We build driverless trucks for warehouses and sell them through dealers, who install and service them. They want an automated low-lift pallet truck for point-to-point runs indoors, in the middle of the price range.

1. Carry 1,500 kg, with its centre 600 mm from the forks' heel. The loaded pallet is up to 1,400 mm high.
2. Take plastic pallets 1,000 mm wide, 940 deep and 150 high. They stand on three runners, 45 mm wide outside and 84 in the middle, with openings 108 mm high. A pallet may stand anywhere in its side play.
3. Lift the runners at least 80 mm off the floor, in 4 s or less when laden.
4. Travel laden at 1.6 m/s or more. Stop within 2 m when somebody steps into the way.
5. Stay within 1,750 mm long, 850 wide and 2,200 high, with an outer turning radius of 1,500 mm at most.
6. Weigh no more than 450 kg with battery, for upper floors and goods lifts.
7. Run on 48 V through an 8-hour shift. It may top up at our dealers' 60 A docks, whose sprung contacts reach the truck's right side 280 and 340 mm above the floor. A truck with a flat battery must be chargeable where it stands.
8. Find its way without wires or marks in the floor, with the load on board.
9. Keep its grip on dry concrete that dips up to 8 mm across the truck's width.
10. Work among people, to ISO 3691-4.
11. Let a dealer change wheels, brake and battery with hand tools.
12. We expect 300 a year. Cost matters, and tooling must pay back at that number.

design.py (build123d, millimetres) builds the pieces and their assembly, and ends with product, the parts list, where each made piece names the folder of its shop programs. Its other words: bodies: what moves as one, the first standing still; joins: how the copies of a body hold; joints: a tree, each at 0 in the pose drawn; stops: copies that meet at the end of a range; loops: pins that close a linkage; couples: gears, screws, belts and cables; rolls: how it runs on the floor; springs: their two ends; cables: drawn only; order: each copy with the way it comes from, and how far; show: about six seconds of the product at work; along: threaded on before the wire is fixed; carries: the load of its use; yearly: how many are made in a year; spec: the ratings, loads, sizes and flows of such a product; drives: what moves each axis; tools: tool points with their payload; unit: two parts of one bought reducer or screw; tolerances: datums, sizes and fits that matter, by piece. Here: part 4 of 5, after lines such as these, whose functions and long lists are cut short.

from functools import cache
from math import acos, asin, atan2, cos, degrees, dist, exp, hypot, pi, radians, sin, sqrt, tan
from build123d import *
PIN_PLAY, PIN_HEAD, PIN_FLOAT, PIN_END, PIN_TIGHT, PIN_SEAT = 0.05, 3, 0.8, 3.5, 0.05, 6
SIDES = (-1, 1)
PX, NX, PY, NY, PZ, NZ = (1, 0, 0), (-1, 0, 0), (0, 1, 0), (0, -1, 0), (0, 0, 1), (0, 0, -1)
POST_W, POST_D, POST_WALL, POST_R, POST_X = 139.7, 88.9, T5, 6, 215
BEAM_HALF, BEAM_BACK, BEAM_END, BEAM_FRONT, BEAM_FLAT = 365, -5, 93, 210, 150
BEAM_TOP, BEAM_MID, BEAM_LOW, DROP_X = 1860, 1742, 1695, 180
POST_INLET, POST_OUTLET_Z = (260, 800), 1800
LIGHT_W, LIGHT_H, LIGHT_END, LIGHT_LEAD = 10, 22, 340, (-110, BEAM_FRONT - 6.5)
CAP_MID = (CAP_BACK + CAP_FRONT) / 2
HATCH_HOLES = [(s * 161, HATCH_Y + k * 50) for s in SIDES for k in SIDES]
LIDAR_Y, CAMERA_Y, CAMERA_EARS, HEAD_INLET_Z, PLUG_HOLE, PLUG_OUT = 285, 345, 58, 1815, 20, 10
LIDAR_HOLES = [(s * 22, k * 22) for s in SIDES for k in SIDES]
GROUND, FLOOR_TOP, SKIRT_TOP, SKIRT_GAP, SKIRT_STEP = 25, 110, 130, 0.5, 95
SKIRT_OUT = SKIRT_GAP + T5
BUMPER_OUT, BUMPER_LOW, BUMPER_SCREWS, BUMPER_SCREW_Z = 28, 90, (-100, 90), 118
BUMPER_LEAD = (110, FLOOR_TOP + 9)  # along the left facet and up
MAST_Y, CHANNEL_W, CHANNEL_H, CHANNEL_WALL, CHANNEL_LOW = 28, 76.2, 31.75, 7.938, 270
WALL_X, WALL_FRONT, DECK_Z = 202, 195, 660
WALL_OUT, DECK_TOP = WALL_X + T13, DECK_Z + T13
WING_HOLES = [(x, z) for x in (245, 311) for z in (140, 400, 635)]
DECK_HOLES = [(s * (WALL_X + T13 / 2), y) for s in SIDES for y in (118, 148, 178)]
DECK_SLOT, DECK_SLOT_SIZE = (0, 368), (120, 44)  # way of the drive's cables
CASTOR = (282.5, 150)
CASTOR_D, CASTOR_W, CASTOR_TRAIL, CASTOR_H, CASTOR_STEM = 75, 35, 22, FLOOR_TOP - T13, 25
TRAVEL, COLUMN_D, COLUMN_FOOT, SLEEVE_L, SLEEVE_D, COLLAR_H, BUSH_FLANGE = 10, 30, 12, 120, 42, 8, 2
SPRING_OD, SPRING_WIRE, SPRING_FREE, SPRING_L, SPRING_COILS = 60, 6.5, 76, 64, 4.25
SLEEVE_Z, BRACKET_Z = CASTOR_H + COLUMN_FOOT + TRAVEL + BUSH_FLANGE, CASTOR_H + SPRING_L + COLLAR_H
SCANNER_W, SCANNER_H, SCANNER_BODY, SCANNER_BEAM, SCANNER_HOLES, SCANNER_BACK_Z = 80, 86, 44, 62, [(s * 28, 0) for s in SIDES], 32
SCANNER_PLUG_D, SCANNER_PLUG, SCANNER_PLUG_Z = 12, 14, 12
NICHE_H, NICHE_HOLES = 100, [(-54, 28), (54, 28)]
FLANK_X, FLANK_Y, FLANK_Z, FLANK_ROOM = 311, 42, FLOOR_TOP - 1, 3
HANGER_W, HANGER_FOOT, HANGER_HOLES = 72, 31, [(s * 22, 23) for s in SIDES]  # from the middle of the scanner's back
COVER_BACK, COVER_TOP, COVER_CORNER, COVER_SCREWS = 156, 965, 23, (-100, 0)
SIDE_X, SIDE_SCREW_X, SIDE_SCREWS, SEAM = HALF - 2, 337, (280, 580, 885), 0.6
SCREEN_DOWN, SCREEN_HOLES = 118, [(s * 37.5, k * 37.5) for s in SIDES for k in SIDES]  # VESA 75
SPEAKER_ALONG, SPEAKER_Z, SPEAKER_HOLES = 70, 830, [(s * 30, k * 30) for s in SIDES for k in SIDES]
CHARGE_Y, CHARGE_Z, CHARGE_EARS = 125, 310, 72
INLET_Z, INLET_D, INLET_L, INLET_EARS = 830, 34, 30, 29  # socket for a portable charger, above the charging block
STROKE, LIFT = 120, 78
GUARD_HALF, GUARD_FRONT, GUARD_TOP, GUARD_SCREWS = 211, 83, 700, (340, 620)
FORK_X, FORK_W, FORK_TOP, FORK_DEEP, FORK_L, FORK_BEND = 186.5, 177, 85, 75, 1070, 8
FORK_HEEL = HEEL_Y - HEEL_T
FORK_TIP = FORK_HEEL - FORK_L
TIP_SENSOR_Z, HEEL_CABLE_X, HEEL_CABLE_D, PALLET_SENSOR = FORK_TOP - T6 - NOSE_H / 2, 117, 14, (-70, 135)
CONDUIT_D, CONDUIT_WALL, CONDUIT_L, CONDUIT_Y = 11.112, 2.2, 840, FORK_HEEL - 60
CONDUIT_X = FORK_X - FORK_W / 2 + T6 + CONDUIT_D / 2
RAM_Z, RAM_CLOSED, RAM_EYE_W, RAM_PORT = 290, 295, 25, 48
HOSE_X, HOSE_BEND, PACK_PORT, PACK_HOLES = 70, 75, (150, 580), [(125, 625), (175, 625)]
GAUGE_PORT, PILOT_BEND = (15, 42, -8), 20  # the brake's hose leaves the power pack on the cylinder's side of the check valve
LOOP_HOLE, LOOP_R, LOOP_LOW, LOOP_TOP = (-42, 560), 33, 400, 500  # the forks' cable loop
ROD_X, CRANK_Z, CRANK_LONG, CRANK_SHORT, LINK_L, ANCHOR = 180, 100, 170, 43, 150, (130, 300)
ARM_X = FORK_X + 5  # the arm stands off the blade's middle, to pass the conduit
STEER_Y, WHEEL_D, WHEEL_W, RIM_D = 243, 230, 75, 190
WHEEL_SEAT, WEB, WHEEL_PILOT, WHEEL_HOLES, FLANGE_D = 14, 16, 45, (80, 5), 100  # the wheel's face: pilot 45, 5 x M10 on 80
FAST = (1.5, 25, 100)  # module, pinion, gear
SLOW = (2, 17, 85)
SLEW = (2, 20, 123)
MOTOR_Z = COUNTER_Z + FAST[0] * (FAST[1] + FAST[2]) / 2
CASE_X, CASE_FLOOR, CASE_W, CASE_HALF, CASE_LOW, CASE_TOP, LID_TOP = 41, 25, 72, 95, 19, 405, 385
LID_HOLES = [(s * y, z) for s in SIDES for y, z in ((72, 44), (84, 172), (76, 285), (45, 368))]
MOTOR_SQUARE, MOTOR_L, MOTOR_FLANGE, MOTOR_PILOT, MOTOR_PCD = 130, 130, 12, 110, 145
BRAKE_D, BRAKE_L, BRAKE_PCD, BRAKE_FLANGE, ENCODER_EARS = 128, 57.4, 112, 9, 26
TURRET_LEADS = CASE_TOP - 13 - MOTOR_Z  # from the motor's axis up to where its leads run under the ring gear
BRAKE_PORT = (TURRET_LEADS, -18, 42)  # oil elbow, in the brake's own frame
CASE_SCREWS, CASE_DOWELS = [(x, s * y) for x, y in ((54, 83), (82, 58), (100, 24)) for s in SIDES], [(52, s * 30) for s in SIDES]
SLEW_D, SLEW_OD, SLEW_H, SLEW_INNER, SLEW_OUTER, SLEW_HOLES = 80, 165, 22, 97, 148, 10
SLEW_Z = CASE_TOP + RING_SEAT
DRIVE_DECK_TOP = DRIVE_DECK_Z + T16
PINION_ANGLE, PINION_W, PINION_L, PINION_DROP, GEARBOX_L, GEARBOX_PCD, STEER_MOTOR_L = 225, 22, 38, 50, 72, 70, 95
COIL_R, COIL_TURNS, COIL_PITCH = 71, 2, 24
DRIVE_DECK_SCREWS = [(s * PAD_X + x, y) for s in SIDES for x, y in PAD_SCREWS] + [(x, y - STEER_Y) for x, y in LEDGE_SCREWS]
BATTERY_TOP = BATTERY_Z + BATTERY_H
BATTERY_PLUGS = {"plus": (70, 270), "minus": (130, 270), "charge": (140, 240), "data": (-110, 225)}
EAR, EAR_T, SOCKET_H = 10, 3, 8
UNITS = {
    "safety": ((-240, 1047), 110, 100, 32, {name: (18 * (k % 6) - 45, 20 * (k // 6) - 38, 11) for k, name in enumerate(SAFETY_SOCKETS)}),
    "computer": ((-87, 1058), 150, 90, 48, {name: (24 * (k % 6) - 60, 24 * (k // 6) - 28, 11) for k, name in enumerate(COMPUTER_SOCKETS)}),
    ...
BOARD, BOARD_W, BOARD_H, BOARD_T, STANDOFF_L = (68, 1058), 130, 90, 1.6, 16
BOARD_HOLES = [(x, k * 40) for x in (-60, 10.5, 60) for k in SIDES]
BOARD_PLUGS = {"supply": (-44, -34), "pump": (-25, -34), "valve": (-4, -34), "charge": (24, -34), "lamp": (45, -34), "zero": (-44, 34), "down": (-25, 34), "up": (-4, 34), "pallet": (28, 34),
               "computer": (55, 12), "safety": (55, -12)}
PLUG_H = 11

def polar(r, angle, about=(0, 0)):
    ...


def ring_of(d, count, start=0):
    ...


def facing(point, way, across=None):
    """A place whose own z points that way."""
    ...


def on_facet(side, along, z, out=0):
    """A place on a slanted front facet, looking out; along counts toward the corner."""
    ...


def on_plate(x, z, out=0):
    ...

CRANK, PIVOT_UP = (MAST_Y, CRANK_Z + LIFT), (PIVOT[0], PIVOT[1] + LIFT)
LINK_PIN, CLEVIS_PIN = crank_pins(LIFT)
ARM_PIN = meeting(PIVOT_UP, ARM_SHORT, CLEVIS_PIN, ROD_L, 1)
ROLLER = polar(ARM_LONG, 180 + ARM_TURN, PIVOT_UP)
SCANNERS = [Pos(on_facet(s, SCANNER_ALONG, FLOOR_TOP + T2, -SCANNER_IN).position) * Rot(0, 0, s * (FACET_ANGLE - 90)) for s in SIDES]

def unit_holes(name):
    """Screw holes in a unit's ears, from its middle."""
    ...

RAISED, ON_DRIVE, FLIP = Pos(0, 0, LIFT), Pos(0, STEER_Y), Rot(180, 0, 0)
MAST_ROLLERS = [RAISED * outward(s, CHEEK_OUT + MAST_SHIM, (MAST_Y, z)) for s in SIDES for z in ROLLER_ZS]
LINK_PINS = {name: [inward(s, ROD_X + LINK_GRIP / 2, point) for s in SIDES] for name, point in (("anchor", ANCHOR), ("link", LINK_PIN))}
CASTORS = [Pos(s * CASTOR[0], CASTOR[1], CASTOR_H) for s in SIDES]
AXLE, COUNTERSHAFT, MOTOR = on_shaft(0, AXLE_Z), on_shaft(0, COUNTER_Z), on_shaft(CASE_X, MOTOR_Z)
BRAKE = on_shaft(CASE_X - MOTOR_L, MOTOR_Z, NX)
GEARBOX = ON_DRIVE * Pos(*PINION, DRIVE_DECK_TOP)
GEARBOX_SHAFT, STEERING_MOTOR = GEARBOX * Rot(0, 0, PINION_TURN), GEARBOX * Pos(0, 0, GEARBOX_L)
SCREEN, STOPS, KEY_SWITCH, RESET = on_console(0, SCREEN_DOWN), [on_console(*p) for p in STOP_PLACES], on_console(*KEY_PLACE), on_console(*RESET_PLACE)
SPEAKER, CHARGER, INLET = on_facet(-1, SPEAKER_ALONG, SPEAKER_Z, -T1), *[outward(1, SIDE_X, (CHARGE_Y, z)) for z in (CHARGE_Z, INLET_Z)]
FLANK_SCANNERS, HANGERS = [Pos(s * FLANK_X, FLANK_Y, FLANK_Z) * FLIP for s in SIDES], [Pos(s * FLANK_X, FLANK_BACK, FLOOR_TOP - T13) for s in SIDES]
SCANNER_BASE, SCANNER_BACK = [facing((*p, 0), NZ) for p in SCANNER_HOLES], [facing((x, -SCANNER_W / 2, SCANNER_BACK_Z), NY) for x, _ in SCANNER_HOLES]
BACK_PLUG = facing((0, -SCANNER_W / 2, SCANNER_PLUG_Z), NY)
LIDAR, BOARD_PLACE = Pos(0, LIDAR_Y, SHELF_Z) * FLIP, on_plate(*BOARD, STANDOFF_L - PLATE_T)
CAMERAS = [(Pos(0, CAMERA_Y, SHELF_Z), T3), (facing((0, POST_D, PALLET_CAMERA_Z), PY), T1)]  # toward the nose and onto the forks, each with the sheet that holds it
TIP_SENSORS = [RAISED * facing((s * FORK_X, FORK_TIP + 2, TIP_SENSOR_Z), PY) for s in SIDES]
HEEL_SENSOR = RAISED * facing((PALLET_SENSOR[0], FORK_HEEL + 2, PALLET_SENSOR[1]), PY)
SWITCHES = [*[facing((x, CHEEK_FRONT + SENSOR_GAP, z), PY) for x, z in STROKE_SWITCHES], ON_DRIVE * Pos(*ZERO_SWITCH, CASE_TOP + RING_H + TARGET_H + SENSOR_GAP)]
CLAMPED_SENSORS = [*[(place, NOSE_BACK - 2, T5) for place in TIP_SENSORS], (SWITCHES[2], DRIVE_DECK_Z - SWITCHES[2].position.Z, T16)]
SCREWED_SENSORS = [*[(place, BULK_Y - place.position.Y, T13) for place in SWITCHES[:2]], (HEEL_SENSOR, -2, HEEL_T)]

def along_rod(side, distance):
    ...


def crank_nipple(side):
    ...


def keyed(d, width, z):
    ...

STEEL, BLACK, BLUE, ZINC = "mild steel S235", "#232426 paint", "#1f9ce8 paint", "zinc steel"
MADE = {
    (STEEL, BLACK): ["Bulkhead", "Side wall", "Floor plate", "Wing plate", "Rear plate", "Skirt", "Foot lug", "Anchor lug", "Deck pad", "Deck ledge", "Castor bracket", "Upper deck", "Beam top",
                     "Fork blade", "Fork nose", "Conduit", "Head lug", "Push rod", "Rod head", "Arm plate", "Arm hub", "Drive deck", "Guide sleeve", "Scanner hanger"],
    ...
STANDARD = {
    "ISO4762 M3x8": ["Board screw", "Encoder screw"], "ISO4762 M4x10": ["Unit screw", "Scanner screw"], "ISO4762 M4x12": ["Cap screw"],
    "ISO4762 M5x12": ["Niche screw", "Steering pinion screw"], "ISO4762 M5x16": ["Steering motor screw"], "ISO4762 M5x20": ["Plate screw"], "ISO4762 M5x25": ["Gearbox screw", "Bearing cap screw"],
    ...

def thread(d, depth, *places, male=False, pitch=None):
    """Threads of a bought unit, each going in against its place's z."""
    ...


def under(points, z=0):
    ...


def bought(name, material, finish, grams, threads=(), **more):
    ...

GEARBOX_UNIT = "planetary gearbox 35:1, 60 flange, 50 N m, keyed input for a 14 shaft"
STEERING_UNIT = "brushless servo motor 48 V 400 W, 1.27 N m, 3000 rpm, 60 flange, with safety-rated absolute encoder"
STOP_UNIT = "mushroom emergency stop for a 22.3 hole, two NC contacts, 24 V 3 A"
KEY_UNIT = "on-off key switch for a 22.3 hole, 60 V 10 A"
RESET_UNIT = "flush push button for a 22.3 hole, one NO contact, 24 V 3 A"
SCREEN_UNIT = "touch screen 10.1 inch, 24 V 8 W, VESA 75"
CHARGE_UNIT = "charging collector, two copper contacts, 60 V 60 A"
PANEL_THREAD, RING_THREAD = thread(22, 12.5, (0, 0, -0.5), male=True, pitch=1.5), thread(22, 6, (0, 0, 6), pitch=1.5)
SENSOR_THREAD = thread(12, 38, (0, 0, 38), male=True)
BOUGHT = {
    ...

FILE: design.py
    "Gearbox": bought(GEARBOX_UNIT, "steel", "steel", 760, thread(5, 12, *under(ring_of(GEARBOX_PCD, 4, 45)), *[(*p, GEARBOX_L) for p in ring_of(GEARBOX_PCD, 4, 45)])),
    "Gearbox output": bought(GEARBOX_UNIT, "steel", "steel", 430, thread(5, 14, *under([(0, 0)], 0.5 - PINION_DROP))),
    "Gearbox input": bought(GEARBOX_UNIT, "steel", "steel", 140),
    "Steering motor": bought(STEERING_UNIT, "aluminium", BLACK, 1000),
    "Steering rotor": bought(STEERING_UNIT, "steel", "steel", 350),
    "Battery": bought("lithium iron phosphate battery 48 V 46 Ah, 100 A, 200 A for 10 s, with protection board, thermistors and CAN", "steel case", "dark grey paint", 24000),
    "Safety controller": bought("safety controller 24 V 8 W, two channels, with motion monitor for two encoders and two-pole 2 A outputs with read-back and 50 V clamp", "PC", "#e0b020 plastic", 450),
    "Navigation computer": bought("fanless navigation computer 24 V 35 W with radio, Ethernet and CAN", "aluminium", "aluminium", 950),
    "Converter": bought("DC converter 48 V to 24 V, 240 W, output limited to 10 A", "aluminium", "aluminium", 300),
    "Steering drive": bought("servo drive 48 V, 12 A, 36 A peak, CANopen, safe torque off", "aluminium", "dark grey paint", 450),
    "Traction drive": bought("servo drive 48 V, 40 A, 120 A peak, CANopen, safe torque off", "aluminium", "dark grey paint", 950),
    "Fuse holder": bought("fuse holder 80 V with 100 A main fuse and 10 A control fuse", "PA6-GF30", "black plastic", 160),
    "Main contactor": bought("DC contactor 48 V 150 A, coil 24 V 7 W with varistor, mirror contact", "PA6-GF30", "black plastic", 430),
    "Charge contactor": bought("DC contactor 48 V 80 A with 63 A fuse and a tap between the two, coil 24 V 5 W", "PA6-GF30", "black plastic", 330),
    "Precharge resistor": bought("aluminium-clad resistor 27 ohm 100 W", "aluminium", "aluminium", 120),
    "Junction box": bought("fused distribution box 80 V 150 A with minus busbar, branch fuses 63 A, 35 A and 20 A", "PA6-GF30", "grey plastic", 480),
    **{name: bought(f"safety laser scanner 24 V 5 W, 270 degrees, type 3, PL d, {SCANNER_W} x {SCANNER_W} x {SCANNER_H}, plug at the {plug}", "aluminium", "black plastic", 600,
                    thread(4, 10, *SCANNER_BASE, *SCANNER_BACK)) for name, plug in (("Floor scanner", "back"), ("Flank scanner", "base"))},
    "Lidar": bought("navigation lidar 24 V 6 W, Ethernet", "aluminium", "black plastic", 300, thread(4, 10, *under(LIDAR_HOLES))),
    "Camera": bought("depth camera 24 V 5 W, Ethernet", "aluminium", "black plastic", 160),
    "Light strip": bought("self-adhesive LED warning light strip 24 V 12 W, silicone section 10 x 22, cut to length", "silicone", "#4a5868 plastic", 190),
    "Antenna": bought("self-adhesive puck antenna, 2.4 and 5 GHz", "ABS", "black plastic", 70),
    **{name: bought("photoelectric sensor M12 x 1, 24 V, PNP", "brass", "nickel", 25, SENSOR_THREAD) for name in ("Tip sensor", "Pallet sensor")},
    "Proximity switch": bought("inductive proximity switch M12 x 1, 24 V, PNP, 4 mm", "brass", "nickel", 25, SENSOR_THREAD),
    **{f"Sensor {end} nut": bought("thin panel nut M12x1, hexagon 17, 4 thick, brass", "brass", "nickel", 5, thread(12, 4, (0, 0, 4))) for end in ("front", "back")},
    "Screen": bought(SCREEN_UNIT, "PC-ABS", "black plastic", 950, thread(4, 10, *under(SCREEN_HOLES))),
    "Screen gasket": bought(SCREEN_UNIT, "foam", "black rubber", 1),
    "Screen glass": bought(SCREEN_UNIT, "glass", "#101820 plastic", 110),
    "Stop button": bought(STOP_UNIT, "PA6", "#e0b020 plastic", 14, PANEL_THREAD),
    "Stop button head": bought(STOP_UNIT, "PA6", "red plastic", 14),
    "Stop button nut": bought(STOP_UNIT, "PA6", "grey plastic", 4, RING_THREAD),
    "Stop button contacts": bought(STOP_UNIT, "PA6", "grey plastic", 28),
    "Key switch": bought(KEY_UNIT, "PA6", "black plastic", 30, PANEL_THREAD),
    "Key switch key": bought(KEY_UNIT, "brass", "nickel", 10),
    "Key switch nut": bought(KEY_UNIT, "PA6", "grey plastic", 4, RING_THREAD),
    "Key switch contacts": bought(KEY_UNIT, "PA6", "grey plastic", 16),
    "Reset button": bought(RESET_UNIT, "PA6", "black plastic", 14, PANEL_THREAD),
    "Reset button head": bought(RESET_UNIT, "PA6", "blue plastic", 2),
    "Reset button nut": bought(RESET_UNIT, "PA6", "grey plastic", 4, RING_THREAD),
    "Reset button contacts": bought(RESET_UNIT, "PA6", "grey plastic", 16),
    "Speaker": bought("loudspeaker 8 ohm 10 W, 72 square", "ABS", "black plastic", 140, thread(4, 6, *SPEAKER_HOLES)),
    "Charging block": bought(CHARGE_UNIT, "PA6", "black plastic", 90),
    "Charging contact": bought(CHARGE_UNIT, "copper", "copper", 72),
    "Charging socket": bought("panel socket for a portable charger, 60 V 60 A, two touch-safe poles and a pilot contact, with sprung lid", "PA6-GF30", "black plastic", 110),
    "Bumper": bought("safety contact strip 40 x 21 on an aluminium rail, bent to order, 8.2 kilohm", "rubber", "black rubber", 1100),
    "Pallet": bought("plastic pallet 1000 x 940 with three runners", "HDPE", "#4d5f9c plastic", 14000, prop=True),
    "Carton": bought("carton of goods 990 x 930 x 576", "card", "#ddb98e paint", 100000, prop=True),
}
UNIT_NAMES = ["Safety controller", "Navigation computer", "Converter", "Precharge resistor", "Steering drive", "Traction drive", "Fuse holder", "Main contactor", "Charge contactor", "Junction box"]
HANDS = {"left": 0, "right": 1}


def first(*names):
    return [f"{name}-1" for name in names]


def copies(name, count, start=1):
    return [f"{name}-{k}" for k in range(start, start + count)]


def own(hand, **counts):
    """The copies on one side, from how many of each name a side has."""
    return [copy for name, count in counts.items() for copy in copies(name.replace("_", " "), count, hand * count + 1)]


def link_pin(which, hand):
    number = 2 * list(LINK_PINS).index(which) + hand + 1
    return [f"Link pin-{number}", f"Link circlip-{number}"]


def joined(how, one, *others):
    return [[one, other, how] for other in others]


def side_joins(hand):
    """Welds are MAG fillets, on one side only where a post or a roller needs the other."""
    n, post = hand + 1, ("Left post-1", "Right post-1")[hand]
    return [
        *joined("weld", "Bulkhead-1", *own(hand, Side_wall=1, Guide_channel=1, Foot_lug=1, Anchor_lug=1)),
        *joined("weld", f"Side wall-{n}", *own(hand, Guide_channel=1, Floor_plate=1, Wing_plate=1, Deck_pad=1, Castor_bracket=1)),
        *joined("weld", f"Castor bracket-{n}", *own(hand, Wing_plate=1, Guide_sleeve=1)),
        *joined("weld", f"Scanner niche-{n}", f"Niche floor-{n}"),
        *joined("weld", f"Floor plate-{n}", "Skirt-1", *own(hand, Wing_plate=1, Rear_plate=1)),
        *joined("weld", "Skirt-1", f"Rear plate-{n}"),
        *joined("weld", post, f"Post cap-{n}"),
        *joined("weld", "Heel plate-1", *own(hand, Fork_blade=1, Carriage_cheek=1)),
        *joined("weld", "Yoke-1", *own(hand, Carriage_cheek=1, Head_lug=1)),
        *joined("weld", f"Fork blade-{n}", *own(hand, Fork_nose=1, Conduit=1)),
        *joined("weld", f"Push rod-{n}", f"Rod head-{n}"),
        *joined("weld", f"Arm hub-{n}", *own(hand, Arm_plate=2)),
        *joined("crimp", post, *own(hand, Post_nut=len(WING_HOLES))),
        # Wrapped bushes are sold oversize for an H7 bore, and are drawn as fitted
        *joined("press", f"Anchor lug-{n}", f"Anchor bush-{n}"),
        *joined("press", f"Bell crank-{n}", *own(hand, Crank_hub_bush=1, Crank_eye_bush=1, Crank_bush=1)),
        *joined("press", f"Rod head-{n}", *own(hand, Rod_head_bush=2)),
        *joined("press", f"Arm hub-{n}", *own(hand, Arm_bush=2)),
        *joined("press", f"Load roller-{n}", *own(hand, Roller_bearing_outer_ring=2)),
        *joined("press", f"Guide sleeve-{n}", *own(hand, Guide_bush=2)),
        *joined("press", f"Deck pad-{n}", f"Deck dowel-{n}"),
        *joined("press", "Countershaft-1", f"Counter bearing inner ring-{n}"),
        *[[f"{pin}-{n}", f"{pin.split()[0]} circlip-{n}", "snap"] for pin in ("Ram pin", "Clevis pin", "Rod pin", "Pivot pin", "Roller axle")],
        *[[*link_pin(which, hand), "snap"] for which in LINK_PINS],
        *joined("press", f"Link-{3 * hand + 1}", link_pin("anchor", hand)[0], link_pin("link", hand)[0]),
        *joined("press", f"Clevis-{n}", f"Clevis pin-{n}"),
        *joined("press", f"Arm plate-{3 * hand + 1}", *own(hand, Rod_pin=1, Roller_axle=1)),
        *joined("press", f"Fork blade-{n}", f"Pivot pin-{n}"),
        *joined("snap", "Long shaft-1", f"Shaft circlip-{n}"),
        *joined("snap", "Heel plate-1", f"Heel grommet-{n}"),
        *joined("snap", "Bulkhead-1", f"Bulkhead grommet-{n}"),
        *joined("rests", "Pallet-1", f"Fork blade-{n}"),
    ]


def side_bodies(name, hand):
    return {
        f"{name} crank": own(hand, Bell_crank=1, Crank_hub_bush=1, Crank_eye_bush=1, Crank_bush=1, Crank_nipple=1),
        f"{name} link": own(hand, Link=2) + link_pin("anchor", hand) + link_pin("link", hand),
        f"{name} rod": own(hand, Clevis=1, Clevis_pin=1, Clevis_circlip=1, Rod_stud=1, Rod_nut=2, Push_rod=1, Rod_head=1, Rod_head_bush=2),
        f"{name} arm": own(hand, Arm_plate=2, Arm_hub=1, Arm_bush=2, Rod_pin=1, Rod_circlip=1, Roller_axle=1, Roller_circlip=1, Roller_shim=2, Roller_bearing_inner_ring=2),
        f"{name} load roller": own(hand, Load_roller=1, Roller_bearing_outer_ring=2),
        f"{name} strut": own(hand, Guide_column=1, Castor_plate=1, Column_washer=1, Column_screw=1),
        f"{name} castor": own(hand, Castor_fork=1),
        f"{name} castor wheel": own(hand, Castor_wheel=1),
    }


def hinge(name, on, at, axis=PX, moves=None, **more):
    return {"name": name, "type": "hinge", "on": on, "moves": moves or name, "at": list(at), "axis": list(axis), **more}


def side_joints(name, hand):
    s = SIDES[hand]
    return [
        hinge(f"{name} crank", "carriage", (s * ROD_X, *CRANK)),
        hinge(f"{name} link", f"{name} crank", (s * ROD_X, *LINK_PIN)),
        hinge(f"{name} rod", f"{name} crank", (s * ROD_X, *CLEVIS_PIN)),
        hinge(f"{name} arm", "carriage", (s * FORK_X, *PIVOT_UP)),
        hinge(f"{name} load roller", f"{name} arm", (s * ARM_X, *ROLLER)),
        # The floor holds the castor at mid-travel against its spring; below 0 it follows a hollow.
        {"name": f"{name} suspension", "type": "slide", "on": "chassis", "moves": f"{name} strut", "at": [s * CASTOR[0], CASTOR[1], BRACKET_Z], "axis": list(PZ), "range": [-TRAVEL, TRAVEL], "holds_by": "load"},
        hinge(f"{name} castor", f"{name} strut", CASTORS[hand].position, PZ),
        hinge(f"{name} castor wheel", f"{name} castor", (s * CASTOR[0], CASTOR[1] - CASTOR_TRAIL, CASTOR_D / 2)),
    ]


def put(pieces, way=None, travel=0):
    step = {"put": [pieces] if isinstance(pieces, str) else pieces}
    return {**step, "from": list(way), "travel": travel} if way else step


def put_by(pieces, *moves):
    return {**put(pieces), "path": [list(move) for move in moves]}


def group(name, *steps):
    return {"group": name, "steps": list(steps)}


def way_of(place):
    return tuple(Plane(place).z_dir)


def facet_screws(name, count):
    return [put(own(hand, **{name: count}), way_of(on_facet(SIDES[hand], 0, 0)), 40) for hand in HANDS.values()]


def rings(name, number):
    return [f"{name} bearing outer ring-{number}", f"{name} bearing inner ring-{number}"]


def sensor_steps(sensor, place):
    number = [seat for seat, _, _ in CLAMPED_SENSORS + SCREWED_SENSORS].index(place) + 1
    front = [put(f"Sensor front nut-{number}", way_of(place * FLIP), 20)] * (number <= len(CLAMPED_SENSORS))
    return [put(sensor, way_of(place), 60), put(f"Sensor back nut-{number}", way_of(place), 50), *front]


def frame_steps(name, hand):
    out = (SIDES[hand], 0, 0)
    return [put(own(hand, Guide_channel=1), NY, 100), put(own(hand, Foot_lug=1), NY, 100), put(own(hand, Anchor_lug=1), PY, 100),
            put(own(hand, Side_wall=1), out, 100), put(own(hand, Deck_pad=1), PY, 100), put(own(hand, Floor_plate=1), out, 200), put(own(hand, Wing_plate=1), out, 200),
            put(own(hand, Rear_plate=1), NY, 100), group(f"{name} bracket", put(own(hand, Castor_bracket=1)), put(own(hand, Guide_sleeve=1), NZ, 100)), put(f"@{name} bracket", out, 200)]


def strut_steps(name, hand):
    """The column's screw draws the spring its last 2 mm, and holds it."""
    n = hand + 1
    return [put(f"Guide bush-{2 * n - 1}", NZ, 60), put(f"Guide bush-{2 * n}", PZ, 40),
            group(f"{name} strut", put(own(hand, Castor_plate=1, Castor_fork=1, Castor_wheel=1)), put(f"Guide column-{n}", PZ, 40), put(f"Castor spring-{n}", PZ, 180)),
            put(f"@{name} strut", NZ, 260), put(f"Column washer-{n}", PZ, 20), put(f"Column screw-{n}", PZ, 40)]


def crank_steps(name, hand):
    s, (pin, clip), (anchor, anchor_clip) = SIDES[hand], link_pin("link", hand), link_pin("anchor", hand)
    out, inside = (s, 0, 0), (-s, 0, 0)
    return [group(f"{name} crank", put(own(hand, Bell_crank=1)), put(own(hand, Crank_hub_bush=1, Crank_eye_bush=1, Crank_bush=1), inside, 30),
                  put(own(hand, Crank_nipple=1), way_of(crank_nipple(s)), 15), put(f"Link-{2 * hand + 1}", NX, 30), put(f"Link-{2 * hand + 2}", PX, 30), put(pin, out, 50), put(clip, inside, 15)),
            put_by(f"@{name} crank", (0, 130, 0), (-100 * s, 0, 0), (0, 0, 600)), put(anchor, out, 200), put(anchor_clip, inside, 15)]


def carriage_steps(hand):
    s, n = SIDES[hand], hand + 1
    return [put(f"Heel grommet-{n}", PY, 25), *sensor_steps(f"Tip sensor-{n}", TIP_SENSORS[hand]), put(own(hand, Mast_roller_shim=2), (s, 0, 0), 20),
            *[put([f"Mast roller stud-{k}", f"Mast roller-{k}"], (s, 0, 0), 60) for k in (2 * n - 1, 2 * n)], put(own(hand, Mast_roller_nut=2), (-s, 0, 0), 35)]


def fork_steps(name, number):
    return group(f"{name} fork", put(f"Fork blade-{number}"), put(f"Fork nose-{number}", NZ, 100), put(f"Conduit-{number}", NZ, 100))


def post_steps(name, hand):
    return [put(f"{name} post-1"), put(own(hand, Post_cap=1), PZ, 20), put(own(hand, Post_nut=len(WING_HOLES)), PY, 30)]


def scanner_steps(number):
    out = way_of(on_facet(SIDES[number - 1], 0, 0))
    return [group(f"scanner {number}", put(f"Niche floor-{number}"), put(f"Scanner niche-{number}", PZ, 20), put(f"Floor scanner-{number}", out, 120), put(own(number - 1, Scanner_screw=2), NZ, 20)),
            put_by(f"@scanner {number}", (0, 0, 21), (250 * out[0], 250 * out[1], 40))]


def flank_steps(name, hand):
    return [group(f"{name} flank", put(own(hand, Flank_scanner=1)), put(own(hand, Scanner_hanger=1), PY, 20), put(own(hand, Flank_scanner_screw=2), PY, 50)),
            put(f"@{name} flank", NZ, 150), put(own(hand, Hanger_screw=len(HANGER_HOLES)), NZ, 100)]

def arm_steps(name, hand):
    s, n = SIDES[hand], hand + 1
    out, inside, ahead, pair = (s, 0, 0), (-s, 0, 0), tuple(-v for v in way_of(along_rod(s, 0))), ((2 * n - 1, NX), (2 * n, PX))
    return [group(f"{name} roller", put(f"Load roller-{n}"), *[put(rings("Roller", k), way, 30) for k, way in pair], *[put(f"Roller shim-{k}", way, 10) for k, way in pair]),
            group(f"{name} rod", put(f"Push rod-{n}"), put(f"Rod head-{n}", NY, 50), *[put(f"Rod head bush-{k}", way, 30) for k, way in pair], put(f"Rod stud-{n}", ahead, 50),
                  put(f"Rod nut-{2 * n}", ahead, 60), put(f"Rod nut-{2 * n - 1}", ahead, 40), put(f"Clevis-{n}", ahead, 40)),
            group(f"{name} arm", put(f"Arm hub-{n}"), *[put(f"Arm plate-{k}", way, 50) for k, way in pair], *[put(f"Arm bush-{k}", way, 30) for k, way in pair],
                  put(f"@{name} roller", NZ, 100), put(f"Roller axle-{n}", out, 150), put(f"Roller circlip-{n}", inside, 30),
                  put(f"@{name} rod", PZ, 100), put(f"Rod pin-{n}", out, 150), put(f"Rod circlip-{n}", inside, 30)),
            put(f"@{name} arm", NZ, 250), put(f"Pivot pin-{n}", out, 200), put(f"Pivot circlip-{n}", inside, 15),
            put(f"Clevis pin-{n}", out, 200), put_by(f"Clevis circlip-{n}", (-s * (PIN_END + 0.2), 0, 0), (0, 0, -150))]


def control_steps(name, number, head):
    out = way_of(SCREEN)
    inside = tuple(-v for v in out)
    return [put([f"{name}-{number}", f"{name} {head}-{number}"], out, 30), put(f"{name} nut-{number}", inside, 25), put(f"{name} contacts-{number}", inside, 25)]


# Bearings are warmed onto their shafts first, and drop into the warmed case. The counter gear and the wheel gear are pressed on cold, the axle standing on its flange.
# The wheel gear can't pass the countershaft's second bearing, so that is pressed on after it, the shaft standing on a 14 mm anvil through the case's port.
DRIVE_UNIT = [
    group("axle", put("Wheel axle-1"), put(rings("Axle", 1), PX, 110)),
    group("countershaft", put("Countershaft-1"), put("Counter key-1", PZ, 30), put("Counter gear-1", NX, 50), put(rings("Counter", 1), NX, 30)),
    group("lid", put("Case lid-1"), put("Grease nipple-1", PX, 20)),
    group("traction motor", put(first("Traction motor", "Traction rotor")), put(first("Motor key", "Brake key"), PZ, 80), put("Motor pinion-1", PX, 30), put("Motor pinion washer-1", PX, 10),
          put("Motor pinion screw-1", PX, 25), put(first("Brake body", "Brake disc"), NX, 80), put(copies("Brake screw", 3), NX, 80), put("Encoder-1", NX, 20), put(copies("Encoder screw", 2), NX, 25)),
    group("steering gear", put(first("Gearbox", "Gearbox output", "Gearbox input")), put("Steering key-1", way_of(GEARBOX_SHAFT * keyed(16, 5, 0)), 50), put("Steering pinion-1", NZ, 50),
          put("Steering pinion washer-1", NZ, 10), put("Steering pinion screw-1", NZ, 20), put(first("Steering motor", "Steering rotor"), PZ, 40), put(copies("Steering motor screw", 4), PZ, 120)),
    group("drive deck", put("Drive deck-1"), put("@steering gear", PZ, 80), put(copies("Gearbox screw", 4), NZ, 60), *sensor_steps("Proximity switch-3", SWITCHES[2])),
    group("drive unit", put("Gear case-1"), put("@axle", NX, 110), put("Shaft seal-1", PX, 90),
          put_by("Wheel gear key-1", (0, 0, 10), (80, 0, 0)), put("@countershaft", PX, 80), put("Wheel gear-1", PX, 80), put(rings("Counter", 2), PX, 30), put("Port plug-1", NX, 30),
          put(copies("Lid dowel", 2), PX, 30), put("@lid", PX, 40), put(copies("Lid screw", len(LID_HOLES)), PX, 40), put(rings("Lid", 1), PX, 30), put("Axle circlip-1", PX, 15),
          put("Bearing cap-1", PX, 20), put(copies("Bearing cap screw", 4), PX, 40), put("@traction motor", NX, 150), put(copies("Motor screw", 4), NX, 220),
          put(copies("Case dowel", 2), PZ, 30), put("Ring gear-1", PZ, 30), put(copies("Turntable screw", len(CASE_SCREWS)), PZ, 60), put("Zero target-1", PZ, 30),
          put(first("Slewing bearing outer ring", "Slewing bearing inner ring"), PZ, 30), put(copies("Outer ring screw", SLEW_HOLES), PZ, 45), put("Bearing spigot-1", PZ, 20),
          put("@drive deck", PZ, 90), put(copies("Inner ring screw", SLEW_HOLES), PZ, 200), put("Spigot grommet-1", PZ, 40),
          put(first("Wheel hub", "Tyre"), NX, 250), put(copies("Wheel screw", WHEEL_HOLES[1]), NX, 80)),
]
ORDER = [
    put("Bulkhead-1"), put("Deck ledge-1", PY, 50), *frame_steps("left", 0), *frame_steps("right", 1), put("Skirt-1", PY, 450),
    put("Anchor bush-1", PX, 40), put("Anchor bush-2", NX, 40), put(copies("Bulkhead grommet", 2), PY, 30), put(copies("Deck dowel", 2), PZ, 30),
    put(first("Cylinder barrel", "Cylinder rod"), NY, 100), put("Ram pin-1", NX, 80), put("Ram circlip-1", PX, 15), put(own(0, Ram_set_screw=2), NY, 30),
    *crank_steps("left", 0), *crank_steps("right", 1),
    group("yoke", put("Yoke-1"), put(copies("Head lug", 2), NZ, 30), put("Carriage cheek-1", NX, 30), put("Carriage cheek-2", PX, 30)),
    fork_steps("left", 1), fork_steps("right", 2),
    group("carriage", put("Heel plate-1"), put("@yoke", PY, 50), put("@left fork", NY, 100), put("@right fork", NY, 100), *carriage_steps(0), *carriage_steps(1),
          *sensor_steps("Pallet sensor-1", HEEL_SENSOR)),
    put("@carriage", PZ, 650), put("Ram pin-2", NX, 80), put("Ram circlip-2", PX, 15), put(own(1, Ram_set_screw=2), NY, 30),
    *sensor_steps("Proximity switch-1", SWITCHES[0]), *sensor_steps("Proximity switch-2", SWITCHES[1]),
    put(copies("Crank spacer", 2), NZ, 200), put("Long shaft-1", PX, 600), put("Shaft circlip-1", NX, 200), put("Shaft circlip-2", PX, 200), put(copies("Shaft set screw", 2), NY, 60),
    *arm_steps("left", 0), *arm_steps("right", 1),
    group("left post", *post_steps("Left", 0), put("Post grommet-1", PY, 15), put("Post grommet-3", PX, 15)),
    group("right post", *post_steps("Right", 1), put("Post grommet-2", PY, 15)),
    put("@left post", PZ, 700), put("@right post", PZ, 700), put(copies("Post screw", 2 * len(WING_HOLES)), PY, 400),
    *flank_steps("left", 0), *flank_steps("right", 1), *strut_steps("left", 0), *strut_steps("right", 1),
    *DRIVE_UNIT, put("@drive unit", PZ, 1900), put(copies("Drive deck screw", len(DRIVE_DECK_SCREWS)), PZ, 250),
    put("Upper deck-1", PY, 450), put(copies("Deck screw", len(DECK_HOLES)), PZ, 60), put("Deck grommet-1", PZ, 30),
    put("Battery tray-1", PZ, 50), put("Battery-1", PZ, 50), group("strap", put("Battery strap-1"), put("Strap pad-1", NZ, 20)), put("@strap", PZ, 220),
    put(copies("Strap screw", 4), PZ, 220),
    *scanner_steps(1), *scanner_steps(2), put(copies("Niche screw", 2 * len(NICHE_HOLES)), PZ, 140),
    group("beam floor", put("Beam floor-1"), put(copies("Hatch nut", len(HATCH_HOLES)), PZ, 10)),
    group("name plate", put("Name plate-1"), put(own(0, Camera_nut=2), PZ, 10), put("Lidar-1", NZ, 30), put(copies("Lidar screw", 4), PZ, 20), put("Camera-1", NZ, 100), put(own(0, Camera_screw=2), NZ, 60)),
    group("beam", put("Beam front-1"), put(copies("Name plate nut", 4), NY, 10), put("@beam floor", NY, 250), put("Beam back-1", NY, 20), put("Beam top-1", PZ, 20), put("Beam grommet-1", PY, 15),
          put(first("Antenna", "Light strip"), PZ, 20), put("Sensor cap-1", PZ, 30), put(copies("Cap screw", 4), NZ, 200), put("@name plate", PY, 20), put(copies("Name plate screw", 4), PY, 200)),
    put("@beam", PZ, 200), put(copies("Beam screw", 4), PZ, 60), put("Beam hatch-1", NZ, 30), put(copies("Hatch screw", len(HATCH_HOLES)), NZ, 30),
    group("back panel", put("Back panel-1"), put(copies("Hood nut", 4), NZ, 10), put(own(1, Camera_nut=2), PY, 10)), put("@back panel", PZ, 200), put(copies("Back panel screw", 2), PY, 30),
    put("Camera-2", NY, 40), put(own(1, Camera_screw=2), NY, 60),
    group("electrics", put("Electrical plate-1"), put(copies("Standoff", len(BOARD_HOLES)), NY, 20), put("Interface board-1", PY, 20), put(copies("Board screw", len(BOARD_HOLES)), PY, 20), put(first(*UNIT_NAMES), PY, 30),
          put(copies("Unit screw", sum(len(unit_holes(name)) for name in UNITS)), PY, 80)),
    put(copies("Plate spacer", 4), PY, 300), put_by("@electrics", (0, 60, 0), (0, 0, 60), (0, 250, 0)), put(copies("Plate screw", 4), PY, 300),
    put("Power pack-1", PX, 200), put(copies("Power pack screw", 2), NX, 60),
    group("right panel", put("Right panel-1"), put(copies("Charging block nut", 2), NX, 10), put(first("Charging block") + copies("Charging contact", 2), PX, 20), put(copies("Charging block screw", 2), PX, 20),
          put(copies("Charging socket nut", 2), NX, 10), put("Charging socket-1", PX, 40), put(copies("Charging socket screw", 2), PX, 20)),
    put_by("Left panel-1", (0, 0, 25), (-60, 0, 0)), put_by("@right panel", (0, 0, 25), (60, 0, 0)), put(copies("Side panel screw", 2 * len(SIDE_SCREWS)), PY, 300),
    group("hood", put("Hood-1"), put(first("Screen", "Screen gasket", "Screen glass"), way_of(SCREEN), 30), put(copies("Screen screw", 4), way_of(SCREEN * FLIP), 25),
          *control_steps("Stop button", 1, "head"), *control_steps("Stop button", 2, "head"), *control_steps("Key switch", 1, "key"), *control_steps("Reset button", 1, "head")),
    put_by("@hood", (0, 0, 250), (0, 350, 0)), put(copies("Hood screw", 4), PZ, 30),
    group("front cover", put("Front cover-1"), put("Speaker-1", way_of(SPEAKER * FLIP), 30), put(copies("Speaker screw", 4), way_of(SPEAKER), 20)),
    put_by("@front cover", (0, 0, 22), (0, 350, 0)), *facet_screws("Cover_screw", len(COVER_SCREWS)),
    put("Bumper-1", PY, 400), *facet_screws("Bumper_screw", len(BUMPER_SCREWS)),
    put("Mast guard-1", NY, 150), put(copies("Guard screw", 2 * len(GUARD_SCREWS)), NY, 30),
    put("Pallet-1", NY, 1000), put("Carton-1", PZ, 100), put("Carton-2", PZ, 100),
]


# ---- Wiring

def cable(d, finish, *corners, bend=None):
    """Straight runs between corners, each a point on the chassis or (x, y, z, body), with bends of that radius or of 3.2 diameters."""
    points = [Vector(*tuple(corner)[:3]) for corner in corners]
    bodies = [(*tuple(corner)[3:], "chassis")[0] for corner in corners]
    ways = [(b - a).normalized() for a, b in zip(points, points[1:])]
    through = [(bodies[0], points[0], ways[0])]
    for body, point, before, after in zip(bodies[1:], points[1:], ways, ways[1:]):
        reach = (bend or 3.2 * d) * tan(radians(before.get_angle(after) / 2))
        through += [(body, point - before * reach, before), (body, point + after * reach, after)] if reach > 1 else [(body, point, after)]
    through.append((bodies[-1], points[-1], ways[-1]))
    return {"d": d, "finish": finish, "through": [[body, [round(v, 1) for v in point], [round(v, 3) for v in way]] for body, point, way in through]}


def lead(place, length, *body):
    """The end of a cable on a terminal, and its first corner."""
    return [(*(place * Pos(0, 0, z)).position, *body) for z in (0, length)]


def socket(unit, which, lane):
    """The lead of a socket of the electrical plate, out to y = lane."""
    if unit == "board":
        place = BOARD_PLACE * Pos(*BOARD_PLUGS[which], BOARD_T + PLUG_H)
    else:
        (x, z), _, _, depth, sockets = UNITS[unit]
        place = on_plate(x + sockets[which][0], z + sockets[which][1], depth + SOCKET_H)
    return lead(place, lane - place.position.Y)


def patch(d, finish, start, end, lane):
    return cable(d, finish, *socket(*start, lane), *reversed(socket(*end, lane)))


def to_plate(d, finish, corners, *end):
    return cable(d, finish, *corners, *reversed(socket(*end)))


def up_the_nose(x, top=940):
    """Through the slot of the upper deck and up in front of the battery."""
    return [(x, DECK_SLOT[1], DECK_Z - 55), (x, DECK_SLOT[1], top)]


def off_the_turret(x, y, radius, drop):
    """Up the bore of the slewing bearing and round a slack coil, which opens and closes by half a turn as the wheel steers."""
    foot = DRIVE_DECK_TOP + 5
    height = lambda angle: foot + 80 * (1 - exp(-angle / 60)) + COIL_PITCH * angle / 360 - drop
    coil = [(*polar(radius, angle, (0, STEER_Y)), height(angle)) for angle in range(60, 360 * COIL_TURNS + 1, 60)]
    return [(x, STEER_Y + y, CASE_TOP - 13, "turret"), (x, STEER_Y + y, foot, "turret"), *coil]


def down_the_post(k, top):
    """Along the beam, down the left post and up to the electrical plate; four cables lie in a square in its grommets."""
    a, b = polar(7, 90 * k)
    x, y = -POST_INLET[0] - b, POST_D / 2 + a
    return [(-150, y, POST_OUTLET_Z + b), (x, y, POST_OUTLET_Z + b), (x, y, POST_INLET[1] + a), (x, 165 - a, POST_INLET[1] + a), (x, 225 - a, 870), (x, 225 - a, top)]


def up_the_post(hand):
    """From a flank scanner up its post, and out through the middle of the grommet."""
    x, z = SIDES[hand] * POST_INLET[0], POST_INLET[1]
    return [*lead(FLANK_SCANNERS[hand] * FLIP * Pos(0, 0, SCANNER_PLUG), 60), (x, FLANK_Y, z - 300), (x, FLANK_Y, z)]


def from_the_niche(hand):
    """From a floor scanner's plug along the niche's back, and up beside the side wall."""
    start, corner = lead(SCANNERS[hand] * BACK_PLUG * facing((SIDES[hand] * SCANNER_PLUG_D / 2, 0, SCANNER_PLUG - 5), (SIDES[hand], 0, 0)), 26)
    return [start, corner, (*corner[:2], FLOOR_TOP + NICHE_H + 25)]


def from_the_shelf(place, x):
    """From a plug on the shelf through the beam's front."""
    _, y, z = place.position
    return [(0, y, z + PLUG_OUT), (0, y, HEAD_INLET_Z), (x, BEAM_FRONT + 25, HEAD_INLET_Z), (x, 130, HEAD_INLET_Z)]


def along_the_fork(hand):
    s, z, x = SIDES[hand], TIP_SENSOR_Z + LIFT, HEEL_CABLE_X
    riser = LOOP_HOLE[0] - 2 * LOOP_R + 7 * hand
    crossing = [(x, -4, 180 + LIFT), (riser, -4, 180 + LIFT)] if hand else [(riser, -4, 180 + LIFT)]
    run = [(s * FORK_X, FORK_TIP + 70, z), (s * CONDUIT_X, FORK_TIP + 155, z), (s * CONDUIT_X, CONDUIT_Y + 15, z), (s * x, FORK_HEEL - 15, z), (s * x, 6, z), *crossing]
    return [lead(TIP_SENSORS[hand] * Pos(0, 0, 45), 0, "carriage")[0], *[(*p, "carriage") for p in run]]


def from_the_heel():
    x, z = PALLET_SENSOR[0], PALLET_SENSOR[1] + LIFT
    return [*lead(HEEL_SENSOR * Pos(0, 0, 45), 20, "carriage"), (x, 39, z + 50, "carriage"), (LOOP_HOLE[0] - 2 * LOOP_R + 14, -4, z + 110, "carriage")]


def round_the_loop(k, x):
    """Up the mast guard and over, to a tie on the carriage; from there the cable hangs free in a U up to its tie at the bulkhead.
    The U is some 370 long between ties that are never more than 115 apart; its bottom rises by half the lift."""
    (end, z), y = LOOP_HOLE, 30 + 7 * k
    down, z, turn, over = end - 2 * LOOP_R, z + 6 - 6 * k, 130 + 6 * k, DECK_Z - 30
    tied = [(down + 7 * k, -4, LOOP_TOP + LIFT), (down, y, LOOP_TOP + LIFT), (down, y, LOOP_TOP + LIFT - 25)]
    return [*[(*p, "carriage") for p in tied], (down, y, LOOP_LOW), (end, y, LOOP_LOW), (end, y, z), (end, turn, z), (x, turn, over), (x, DECK_SLOT[1] + 9, over), (x, DECK_SLOT[1] + 9, 945)]


def battery_lead(name, length):
    return lead(Pos(*BATTERY_PLUGS[name], BATTERY_TOP + 14), length)


RED, DARK, GREY, ORANGE = "red rubber", "black rubber", "grey rubber", "orange rubber"
PACK = Pos(WALL_OUT, *PACK_PORT)
CABLES = [
    to_plate(8, RED, battery_lead("plus", 33.4), "fuse", "battery", 200),
    patch(8, RED, ("fuse", "out"), ("contactor", "in"), 205),
    patch(8, RED, ("contactor", "out"), ("junction", "plus"), 212),
    to_plate(8, DARK, battery_lead("minus", 36.4), "junction", "minus", 195),
    patch(14, DARK, ("junction", "traction"), ("traction", "supply"), 228),
    patch(8, DARK, ("junction", "steering"), ("steering", "supply"), 242),
    to_plate(11, DARK, [*lead(PACK * Pos(70, 0, 219), 40), (270, 225, 870)], "junction", "pump", 225),
    to_plate(12, DARK, [*lead(CHARGER * Pos(0, 0, -8) * FLIP, 50), (SIDE_X - 58, 215, CHARGE_Z), (SIDE_X - 58, 215, BATTERY_TOP + 30)], "charge", "collector", 205),
    to_plate(12, DARK, [*lead(INLET * Pos(0, 0, -INLET_L) * FLIP, 103), (SIDE_X - INLET_L - 103, 212, INLET_Z)], "charge", "inlet", 192),
    to_plate(12, DARK, battery_lead("charge", 71.4), "charge", "battery", 194),
    to_plate(4, RED, lead(KEY_SWITCH * Pos(0, 10, -47) * FLIP, 25), "fuse", "key", 190),
    to_plate(4, RED, lead(KEY_SWITCH * Pos(0, -10, -47) * FLIP, 25), "converter", "key", 185),
    patch(4, DARK, ("junction", "converter"), ("converter", "minus"), 170),
    patch(4, RED, ("converter", "precharge"), ("precharge", "in"), 158),
    patch(4, RED, ("precharge", "out"), ("junction", "precharge"), 165),
    patch(7, DARK, ("converter", "out"), ("board", "supply"), 172),
    patch(5, GREY, ("board", "charge"), ("charge", "coil"), 182),
    to_plate(5, GREY, [*lead(PACK * Pos(40, 0, 219), 30), (240, 215, 880)], "board", "pump", 215),
    to_plate(5, GREY, [*lead(PACK * facing((40, 78, 30), PY), 25), (WALL_OUT + 40, 253, 900)], "board", "valve", 200),
    cable(13, DARK, *lead(PACK * facing((-16, 0, 0), NX), WALL_OUT - 16 - HOSE_X), (HOSE_X, 0, PACK_PORT[1]), (HOSE_X, 0, PACK_PORT[1] - 96), (HOSE_X, MAST_Y, PACK_PORT[1] - 145),
          (HOSE_X, MAST_Y, RAM_Z + RAM_PORT + 24), bend=HOSE_BEND),

    to_plate(13, ORANGE, [(0, STEER_Y, MOTOR_Z + MOTOR_SQUARE / 2 + 12, "turret"), *off_the_turret(0, 0, COIL_R, 0)[1:], *up_the_nose(0, 930)], "traction", "motor", 220),
    to_plate(6, GREY, [*lead(BRAKE * facing((20, 0, BRAKE_L + 8), PX), TURRET_LEADS - 20, "turret"), *off_the_turret(-20, -7, COIL_R - 12, 3), *up_the_nose(-13, 950)], "safety", "wheel encoder", 200),
    to_plate(5, GREY, [*lead(BRAKE * facing((BRAKE_D / 2, 0, 42), PX), TURRET_LEADS - BRAKE_D / 2, "turret"), *off_the_turret(-20, 7, COIL_R - 12, -3), *up_the_nose(13, 960)], "safety", "brake", 210),
    cable(5, DARK, *lead(BRAKE * facing(BRAKE_PORT, NZ) * Pos(0, 0, 14), 20, "turret"), *off_the_turret(12, -18, COIL_R + 12, 0), (COIL_R + 12, 295, 596),
          *reversed(lead(PACK * facing(GAUGE_PORT, PY) * Pos(0, 0, 16), 70)), bend=PILOT_BEND),
    to_plate(8, ORANGE, [*lead(STEERING_MOTOR * facing((0, 36, 55), PY), 60), (-90, 310, 560), *up_the_nose(-48, 932)], "steering", "motor", 220),
    to_plate(6, GREY, [*lead(STEERING_MOTOR * facing((0, 36, STEER_MOTOR_L - 12), PY), 50), (-80, 310, 580), *up_the_nose(-38, 945)], "safety", "steering encoder", 215),
    to_plate(5, GREY, [*lead(SWITCHES[2] * Pos(0, 0, 45), 50), (90, 320, 540), *up_the_nose(40)], "board", "zero", 185),
    to_plate(5, GREY, [*lead(SWITCHES[0] * Pos(0, 0, 45), 210), *up_the_nose(22)], "board", "down", 185),
    to_plate(5, GREY, [*lead(SWITCHES[1] * Pos(0, 0, 45), 210), *up_the_nose(49)], "board", "up", 185),
    to_plate(5, GREY, [*along_the_fork(0), *round_the_loop(0, -36)], "safety", "left tip", 225),
    to_plate(5, GREY, [*along_the_fork(1), *round_the_loop(1, -29)], "safety", "right tip", 220),
    to_plate(5, GREY, [*from_the_heel(), *round_the_loop(2, -22)], "board", "pallet", 185),

    patch(6, GREY, ("board", "computer"), ("computer", "board"), 185),
    patch(6, GREY, ("board", "safety"), ("safety", "board"), 195),
    patch(5, GREY, ("safety", "computer"), ("computer", "safety"), 175),
    patch(5, GREY, ("safety", "contactor"), ("contactor", "coil"), 192),
    to_plate(6, GREY, [*from_the_niche(0), (-285, 190, 370), (-285, 190, 950)], "safety", "left scanner", 190),
    to_plate(6, GREY, [*from_the_niche(1), (280, 235, 370), (280, 235, 950), (-170, 280, 965)], "safety", "right scanner", 210),
    to_plate(6, GREY, [*up_the_post(0), (-POST_INLET[0], 165, POST_INLET[1]), (-POST_INLET[0], 225, 870), (-POST_INLET[0], 225, 935), (-285, 255, 1000)], "safety", "left flank", 180),
    to_plate(6, GREY, [*up_the_post(1), (POST_INLET[0], 125, POST_INLET[1]), (195, 125, POST_INLET[1]), (195, 290, 860), (195, 290, 1000), (-180, 290, 1060)], "safety", "right flank", 230),
    to_plate(4, GREY, [*lead(INLET * Pos(12, 0, -INLET_L) * FLIP, 16), (SIDE_X - INLET_L - 16, 170, INLET_Z), (265, 235, 1010), (-160, 215, 1060)], "safety", "pilot", 235),
    to_plate(5, GREY, [*lead(on_facet(-1, *BUMPER_LEAD, SKIRT_OUT) * FLIP, 36), on_facet(-1, BUMPER_LEAD[0], 290, SKIRT_OUT - 36).position, (-295, 180, 370), (-295, 180, 960)], "safety", "bumper", 180),
    to_plate(5, GREY, lead(STOPS[0] * facing((0, 19, -40), PY), 25), "safety", "left stop", 195),
    to_plate(5, GREY, lead(STOPS[1] * facing((0, 19, -40), PY), 20), "safety", "right stop", 205),
    to_plate(4, GREY, lead(RESET * Pos(0, 0, -47) * FLIP, 25), "safety", "reset", 185),
    patch(5, GREY, ("safety", "steering"), ("steering", "safety"), 168),
    patch(5, GREY, ("safety", "traction"), ("traction", "safety"), 180),
    patch(6, GREY, ("safety", "steering angle"), ("steering", "encoder"), 176),
    patch(6, GREY, ("safety", "wheel speed"), ("traction", "encoder"), 188),
    patch(5, GREY, ("computer", "steering"), ("steering", "computer"), 184),
    patch(5, GREY, ("computer", "traction"), ("traction", "computer"), 184),
    to_plate(5, GREY, battery_lead("data", 141.4), "computer", "battery", 185),
    to_plate(6, GREY, lead(SCREEN * Pos(0, 0, -12) * FLIP, 30), "computer", "screen", 195),
    to_plate(4, GREY, [*lead(SPEAKER * Pos(0, 0, -30) * FLIP, 25), (-235, 235, 990)], "computer", "speaker", 210),
    to_plate(6, GREY, lead(CAMERAS[1][0] * Pos(0, 0, PLUG_OUT), 65), "computer", "pallet camera", 195),
    to_plate(6, GREY, [*from_the_shelf(LIDAR * FLIP, -4), *down_the_post(0, 990)], "computer", "lidar", 200),
    to_plate(6, GREY, [*from_the_shelf(CAMERAS[0][0], 4), *down_the_post(1, 980)], "computer", "camera", 206),
    to_plate(4, DARK, [*lead(Pos(0, CAP_MID, BEAM_TOP) * FLIP, 35), *down_the_post(2, 970)], "computer", "antenna", 212),
    to_plate(4, GREY, [*lead(Pos(*LIGHT_LEAD, BEAM_TOP) * FLIP, 35), *down_the_post(3, 995)], "board", "lamp", 206),
]

product = {
    "name": "Automated pallet truck with sensor portal",
    "yearly": 300,
    "pieces": {
        **{name: {"folder": name.lower().replace(" ", "_"), "material": material, "finish": finish} for (material, finish), names in MADE.items() for name in names},
        **{name: {"bought": size} for size, names in STANDARD.items() for name in names},
        **BOUGHT,
    },
    "bodies": {
        "chassis": first("Bulkhead"),
        "carriage": first("Heel plate", "Yoke", "Mast guard", "Long shaft", "Pallet sensor", "Pallet") + ["Ram pin-2", "Ram circlip-2", "Sensor back nut-6"] + own(1, Ram_set_screw=2) + [
            copy for hand in HANDS.values() for copy in own(hand, Fork_blade=1, Fork_nose=1, Conduit=1, Heel_grommet=1, Carriage_cheek=1, Head_lug=1, Guard_screw=2,
                                                            Mast_roller_stud=2, Mast_roller_shim=2, Mast_roller_nut=2, Shaft_set_screw=1, Crank_spacer=1,
                                                            Shaft_circlip=1, Pivot_pin=1, Pivot_circlip=1, Tip_sensor=1, Sensor_front_nut=1, Sensor_back_nut=1, Carton=1)],
        "cylinder": first("Cylinder barrel"),
        "ram": first("Cylinder rod"),
        **{f"mast roller {k}": [f"Mast roller-{k}"] for k in range(1, len(MAST_ROLLERS) + 1)},
        **side_bodies("left", 0), **side_bodies("right", 1),
        "turret": first("Ring gear", "Zero target", "Slewing bearing outer ring", "Gear case", "Port plug", "Case lid", "Bearing cap", "Shaft seal", "Grease nipple", "Traction motor", "Brake body", "Encoder",
                        "Axle bearing outer ring", "Lid bearing outer ring")
        + copies("Outer ring screw", SLEW_HOLES) + copies("Turntable screw", len(CASE_SCREWS)) + copies("Case dowel", 2) + copies("Lid dowel", 2) + copies("Lid screw", len(LID_HOLES))
        + copies("Bearing cap screw", 4) + copies("Counter bearing outer ring", 2) + copies("Motor screw", 4) + copies("Brake screw", 3) + copies("Encoder screw", 2),
        "wheel": first("Wheel axle", "Wheel hub", "Tyre", "Wheel gear", "Wheel gear key", "Axle circlip", "Axle bearing inner ring", "Lid bearing inner ring") + copies("Wheel screw", WHEEL_HOLES[1]),
        "countershaft": first("Countershaft", "Counter gear", "Counter key") + copies("Counter bearing inner ring", 2),
        "traction rotor": first("Traction rotor", "Motor pinion", "Motor key", "Motor pinion washer", "Motor pinion screw", "Brake disc", "Brake key"),
        "steering pinion": first("Gearbox output", "Steering pinion", "Steering key", "Steering pinion washer", "Steering pinion screw"),
        "steering rotor": first("Steering rotor", "Gearbox input"),
    },
    "joins": [
        *side_joins(0), *side_joins(1),
        *joined("weld", "Beam front-1", *first("Beam back", "Beam top", "Beam floor")), *joined("weld", "Beam back-1", *first("Beam top", "Beam floor")), *joined("weld", "Bulkhead-1", "Deck ledge-1"),
        *joined("press", "Beam front-1", *copies("Name plate nut", 4)), *joined("press", "Beam floor-1", *copies("Hatch nut", len(HATCH_HOLES))),
        *joined("press", "Name plate-1", *own(0, Camera_nut=2)), *joined("press", "Back panel-1", *copies("Hood nut", 4), *own(1, Camera_nut=2)),
        *joined("press", "Right panel-1", *copies("Charging block nut", 2), *copies("Charging socket nut", 2)),
        *joined("press", "Electrical plate-1", *copies("Standoff", len(BOARD_HOLES))),
        *joined("press", "Gear case-1", "Counter bearing outer ring-1", "Shaft seal-1", *copies("Lid dowel", 2), *copies("Case dowel", 2)),
        *joined("press", "Wheel axle-1", *first("Axle bearing inner ring", "Wheel gear", "Lid bearing inner ring")), *joined("press", "Countershaft-1", "Counter gear-1"),
        *joined("snap", "Bearing spigot-1", "Spigot grommet-1"), *joined("snap", "Upper deck-1", "Deck grommet-1"), *joined("glue", "Battery strap-1", "Strap pad-1"),
        # Threadlocker. Liquid gasket under the case's lid and the motor's flange is not listed
        *joined("glue", "Traction rotor-1", "Motor pinion screw-1"), *joined("glue", "Gearbox output-1", "Steering pinion screw-1"),
        *joined("snap", "Wheel axle-1", "Axle circlip-1"), *joined("snap", "Left post-1", "Post grommet-1", "Post grommet-3"), *joined("snap", "Right post-1", "Post grommet-2"),
        *joined("snap", "Beam front-1", "Beam grommet-1"),
        *joined("glue", "Beam top-1", *first("Antenna", "Light strip")),
        *joined("rests", "Carton-1", "Pallet-1"), *joined("rests", "Carton-2", "Carton-1"),
    ],
    "joints": [
        {"name": "lift", "type": "slide", "on": "chassis", "moves": "carriage", "at": [0, MAST_Y, RAM_Z + RAM_CLOSED + LIFT], "axis": list(PZ), "range": [-LIFT, STROKE - LIFT]},
        hinge("cylinder", "chassis", (0, MAST_Y, RAM_Z)),
        {"name": "ram", "type": "slide", "on": "cylinder", "moves": "ram", "at": [0, MAST_Y, RAM_Z + RAM_CLOSED + LIFT], "axis": list(PZ), "range": [-LIFT, STROKE - LIFT]},
        *[hinge(f"mast roller {k}", "carriage", place.position) for k, place in enumerate(MAST_ROLLERS, 1)],
        *side_joints("left", 0), *side_joints("right", 1),
        hinge("steering", "chassis", (0, STEER_Y, SLEW_Z), PZ, "turret", range=[-180, 180]),
        hinge("traction", "turret", AXLE.position, NX, "wheel"),
        hinge("countershaft", "turret", COUNTERSHAFT.position, NX),
        hinge("traction rotor", "turret", MOTOR.position, NX),
        hinge("steering pinion", "chassis", GEARBOX.position, PZ),
        hinge("steering rotor", "chassis", STEERING_MOTOR.position, PZ),
    ],
    "loops": [{"between": ["ram", "carriage"], "at": [0, MAST_Y, RAM_Z + RAM_CLOSED + LIFT], "axis": list(PX)}] + [loop for name, hand in HANDS.items() for loop in (
        {"between": [f"{name} link", "chassis"], "at": [SIDES[hand] * ROD_X, *ANCHOR], "axis": list(PX)},
        {"between": [f"{name} rod", f"{name} arm"], "at": [SIDES[hand] * ARM_X, *ARM_PIN], "axis": list(PX)})],
    "stops": [
        *[{"joint": "lift", "at": at, "between": first("Cylinder rod", "Cylinder barrel")} for at in (-LIFT, STROKE - LIFT)],
        *[{"joint": f"{name} suspension", "at": -TRAVEL, "between": [f"Column washer-{hand + 1}", f"Guide bush-{2 * hand + 2}"]} for name, hand in HANDS.items()],
        *[{"joint": f"{name} suspension", "at": TRAVEL, "between": [f"Guide column-{hand + 1}", f"Guide bush-{2 * hand + 1}"]} for name, hand in HANDS.items()],
    ],
    "couples": [
        {"follows": "countershaft", "drive": "traction", "ratio": -SLOW[2] / SLOW[1], "between": first("Countershaft", "Wheel gear")},
        {"follows": "traction rotor", "drive": "countershaft", "ratio": -FAST[2] / FAST[1], "between": first("Motor pinion", "Counter gear")},
        {"follows": "steering pinion", "drive": "steering", "ratio": -SLEW[2] / SLEW[1], "between": first("Steering pinion", "Ring gear")},
        {"follows": "steering rotor", "drive": "steering pinion", "ratio": 35, "between": first("Gearbox input", "Gearbox output"), "unit": True},
    ],
    "springs": [{"copy": f"Castor spring-{hand + 1}", "from": [f"{name} strut", list(CASTORS[hand].position)], "to": ["chassis", list((CASTORS[hand] * Pos(0, 0, SPRING_L)).position)]}
                for name, hand in HANDS.items()],
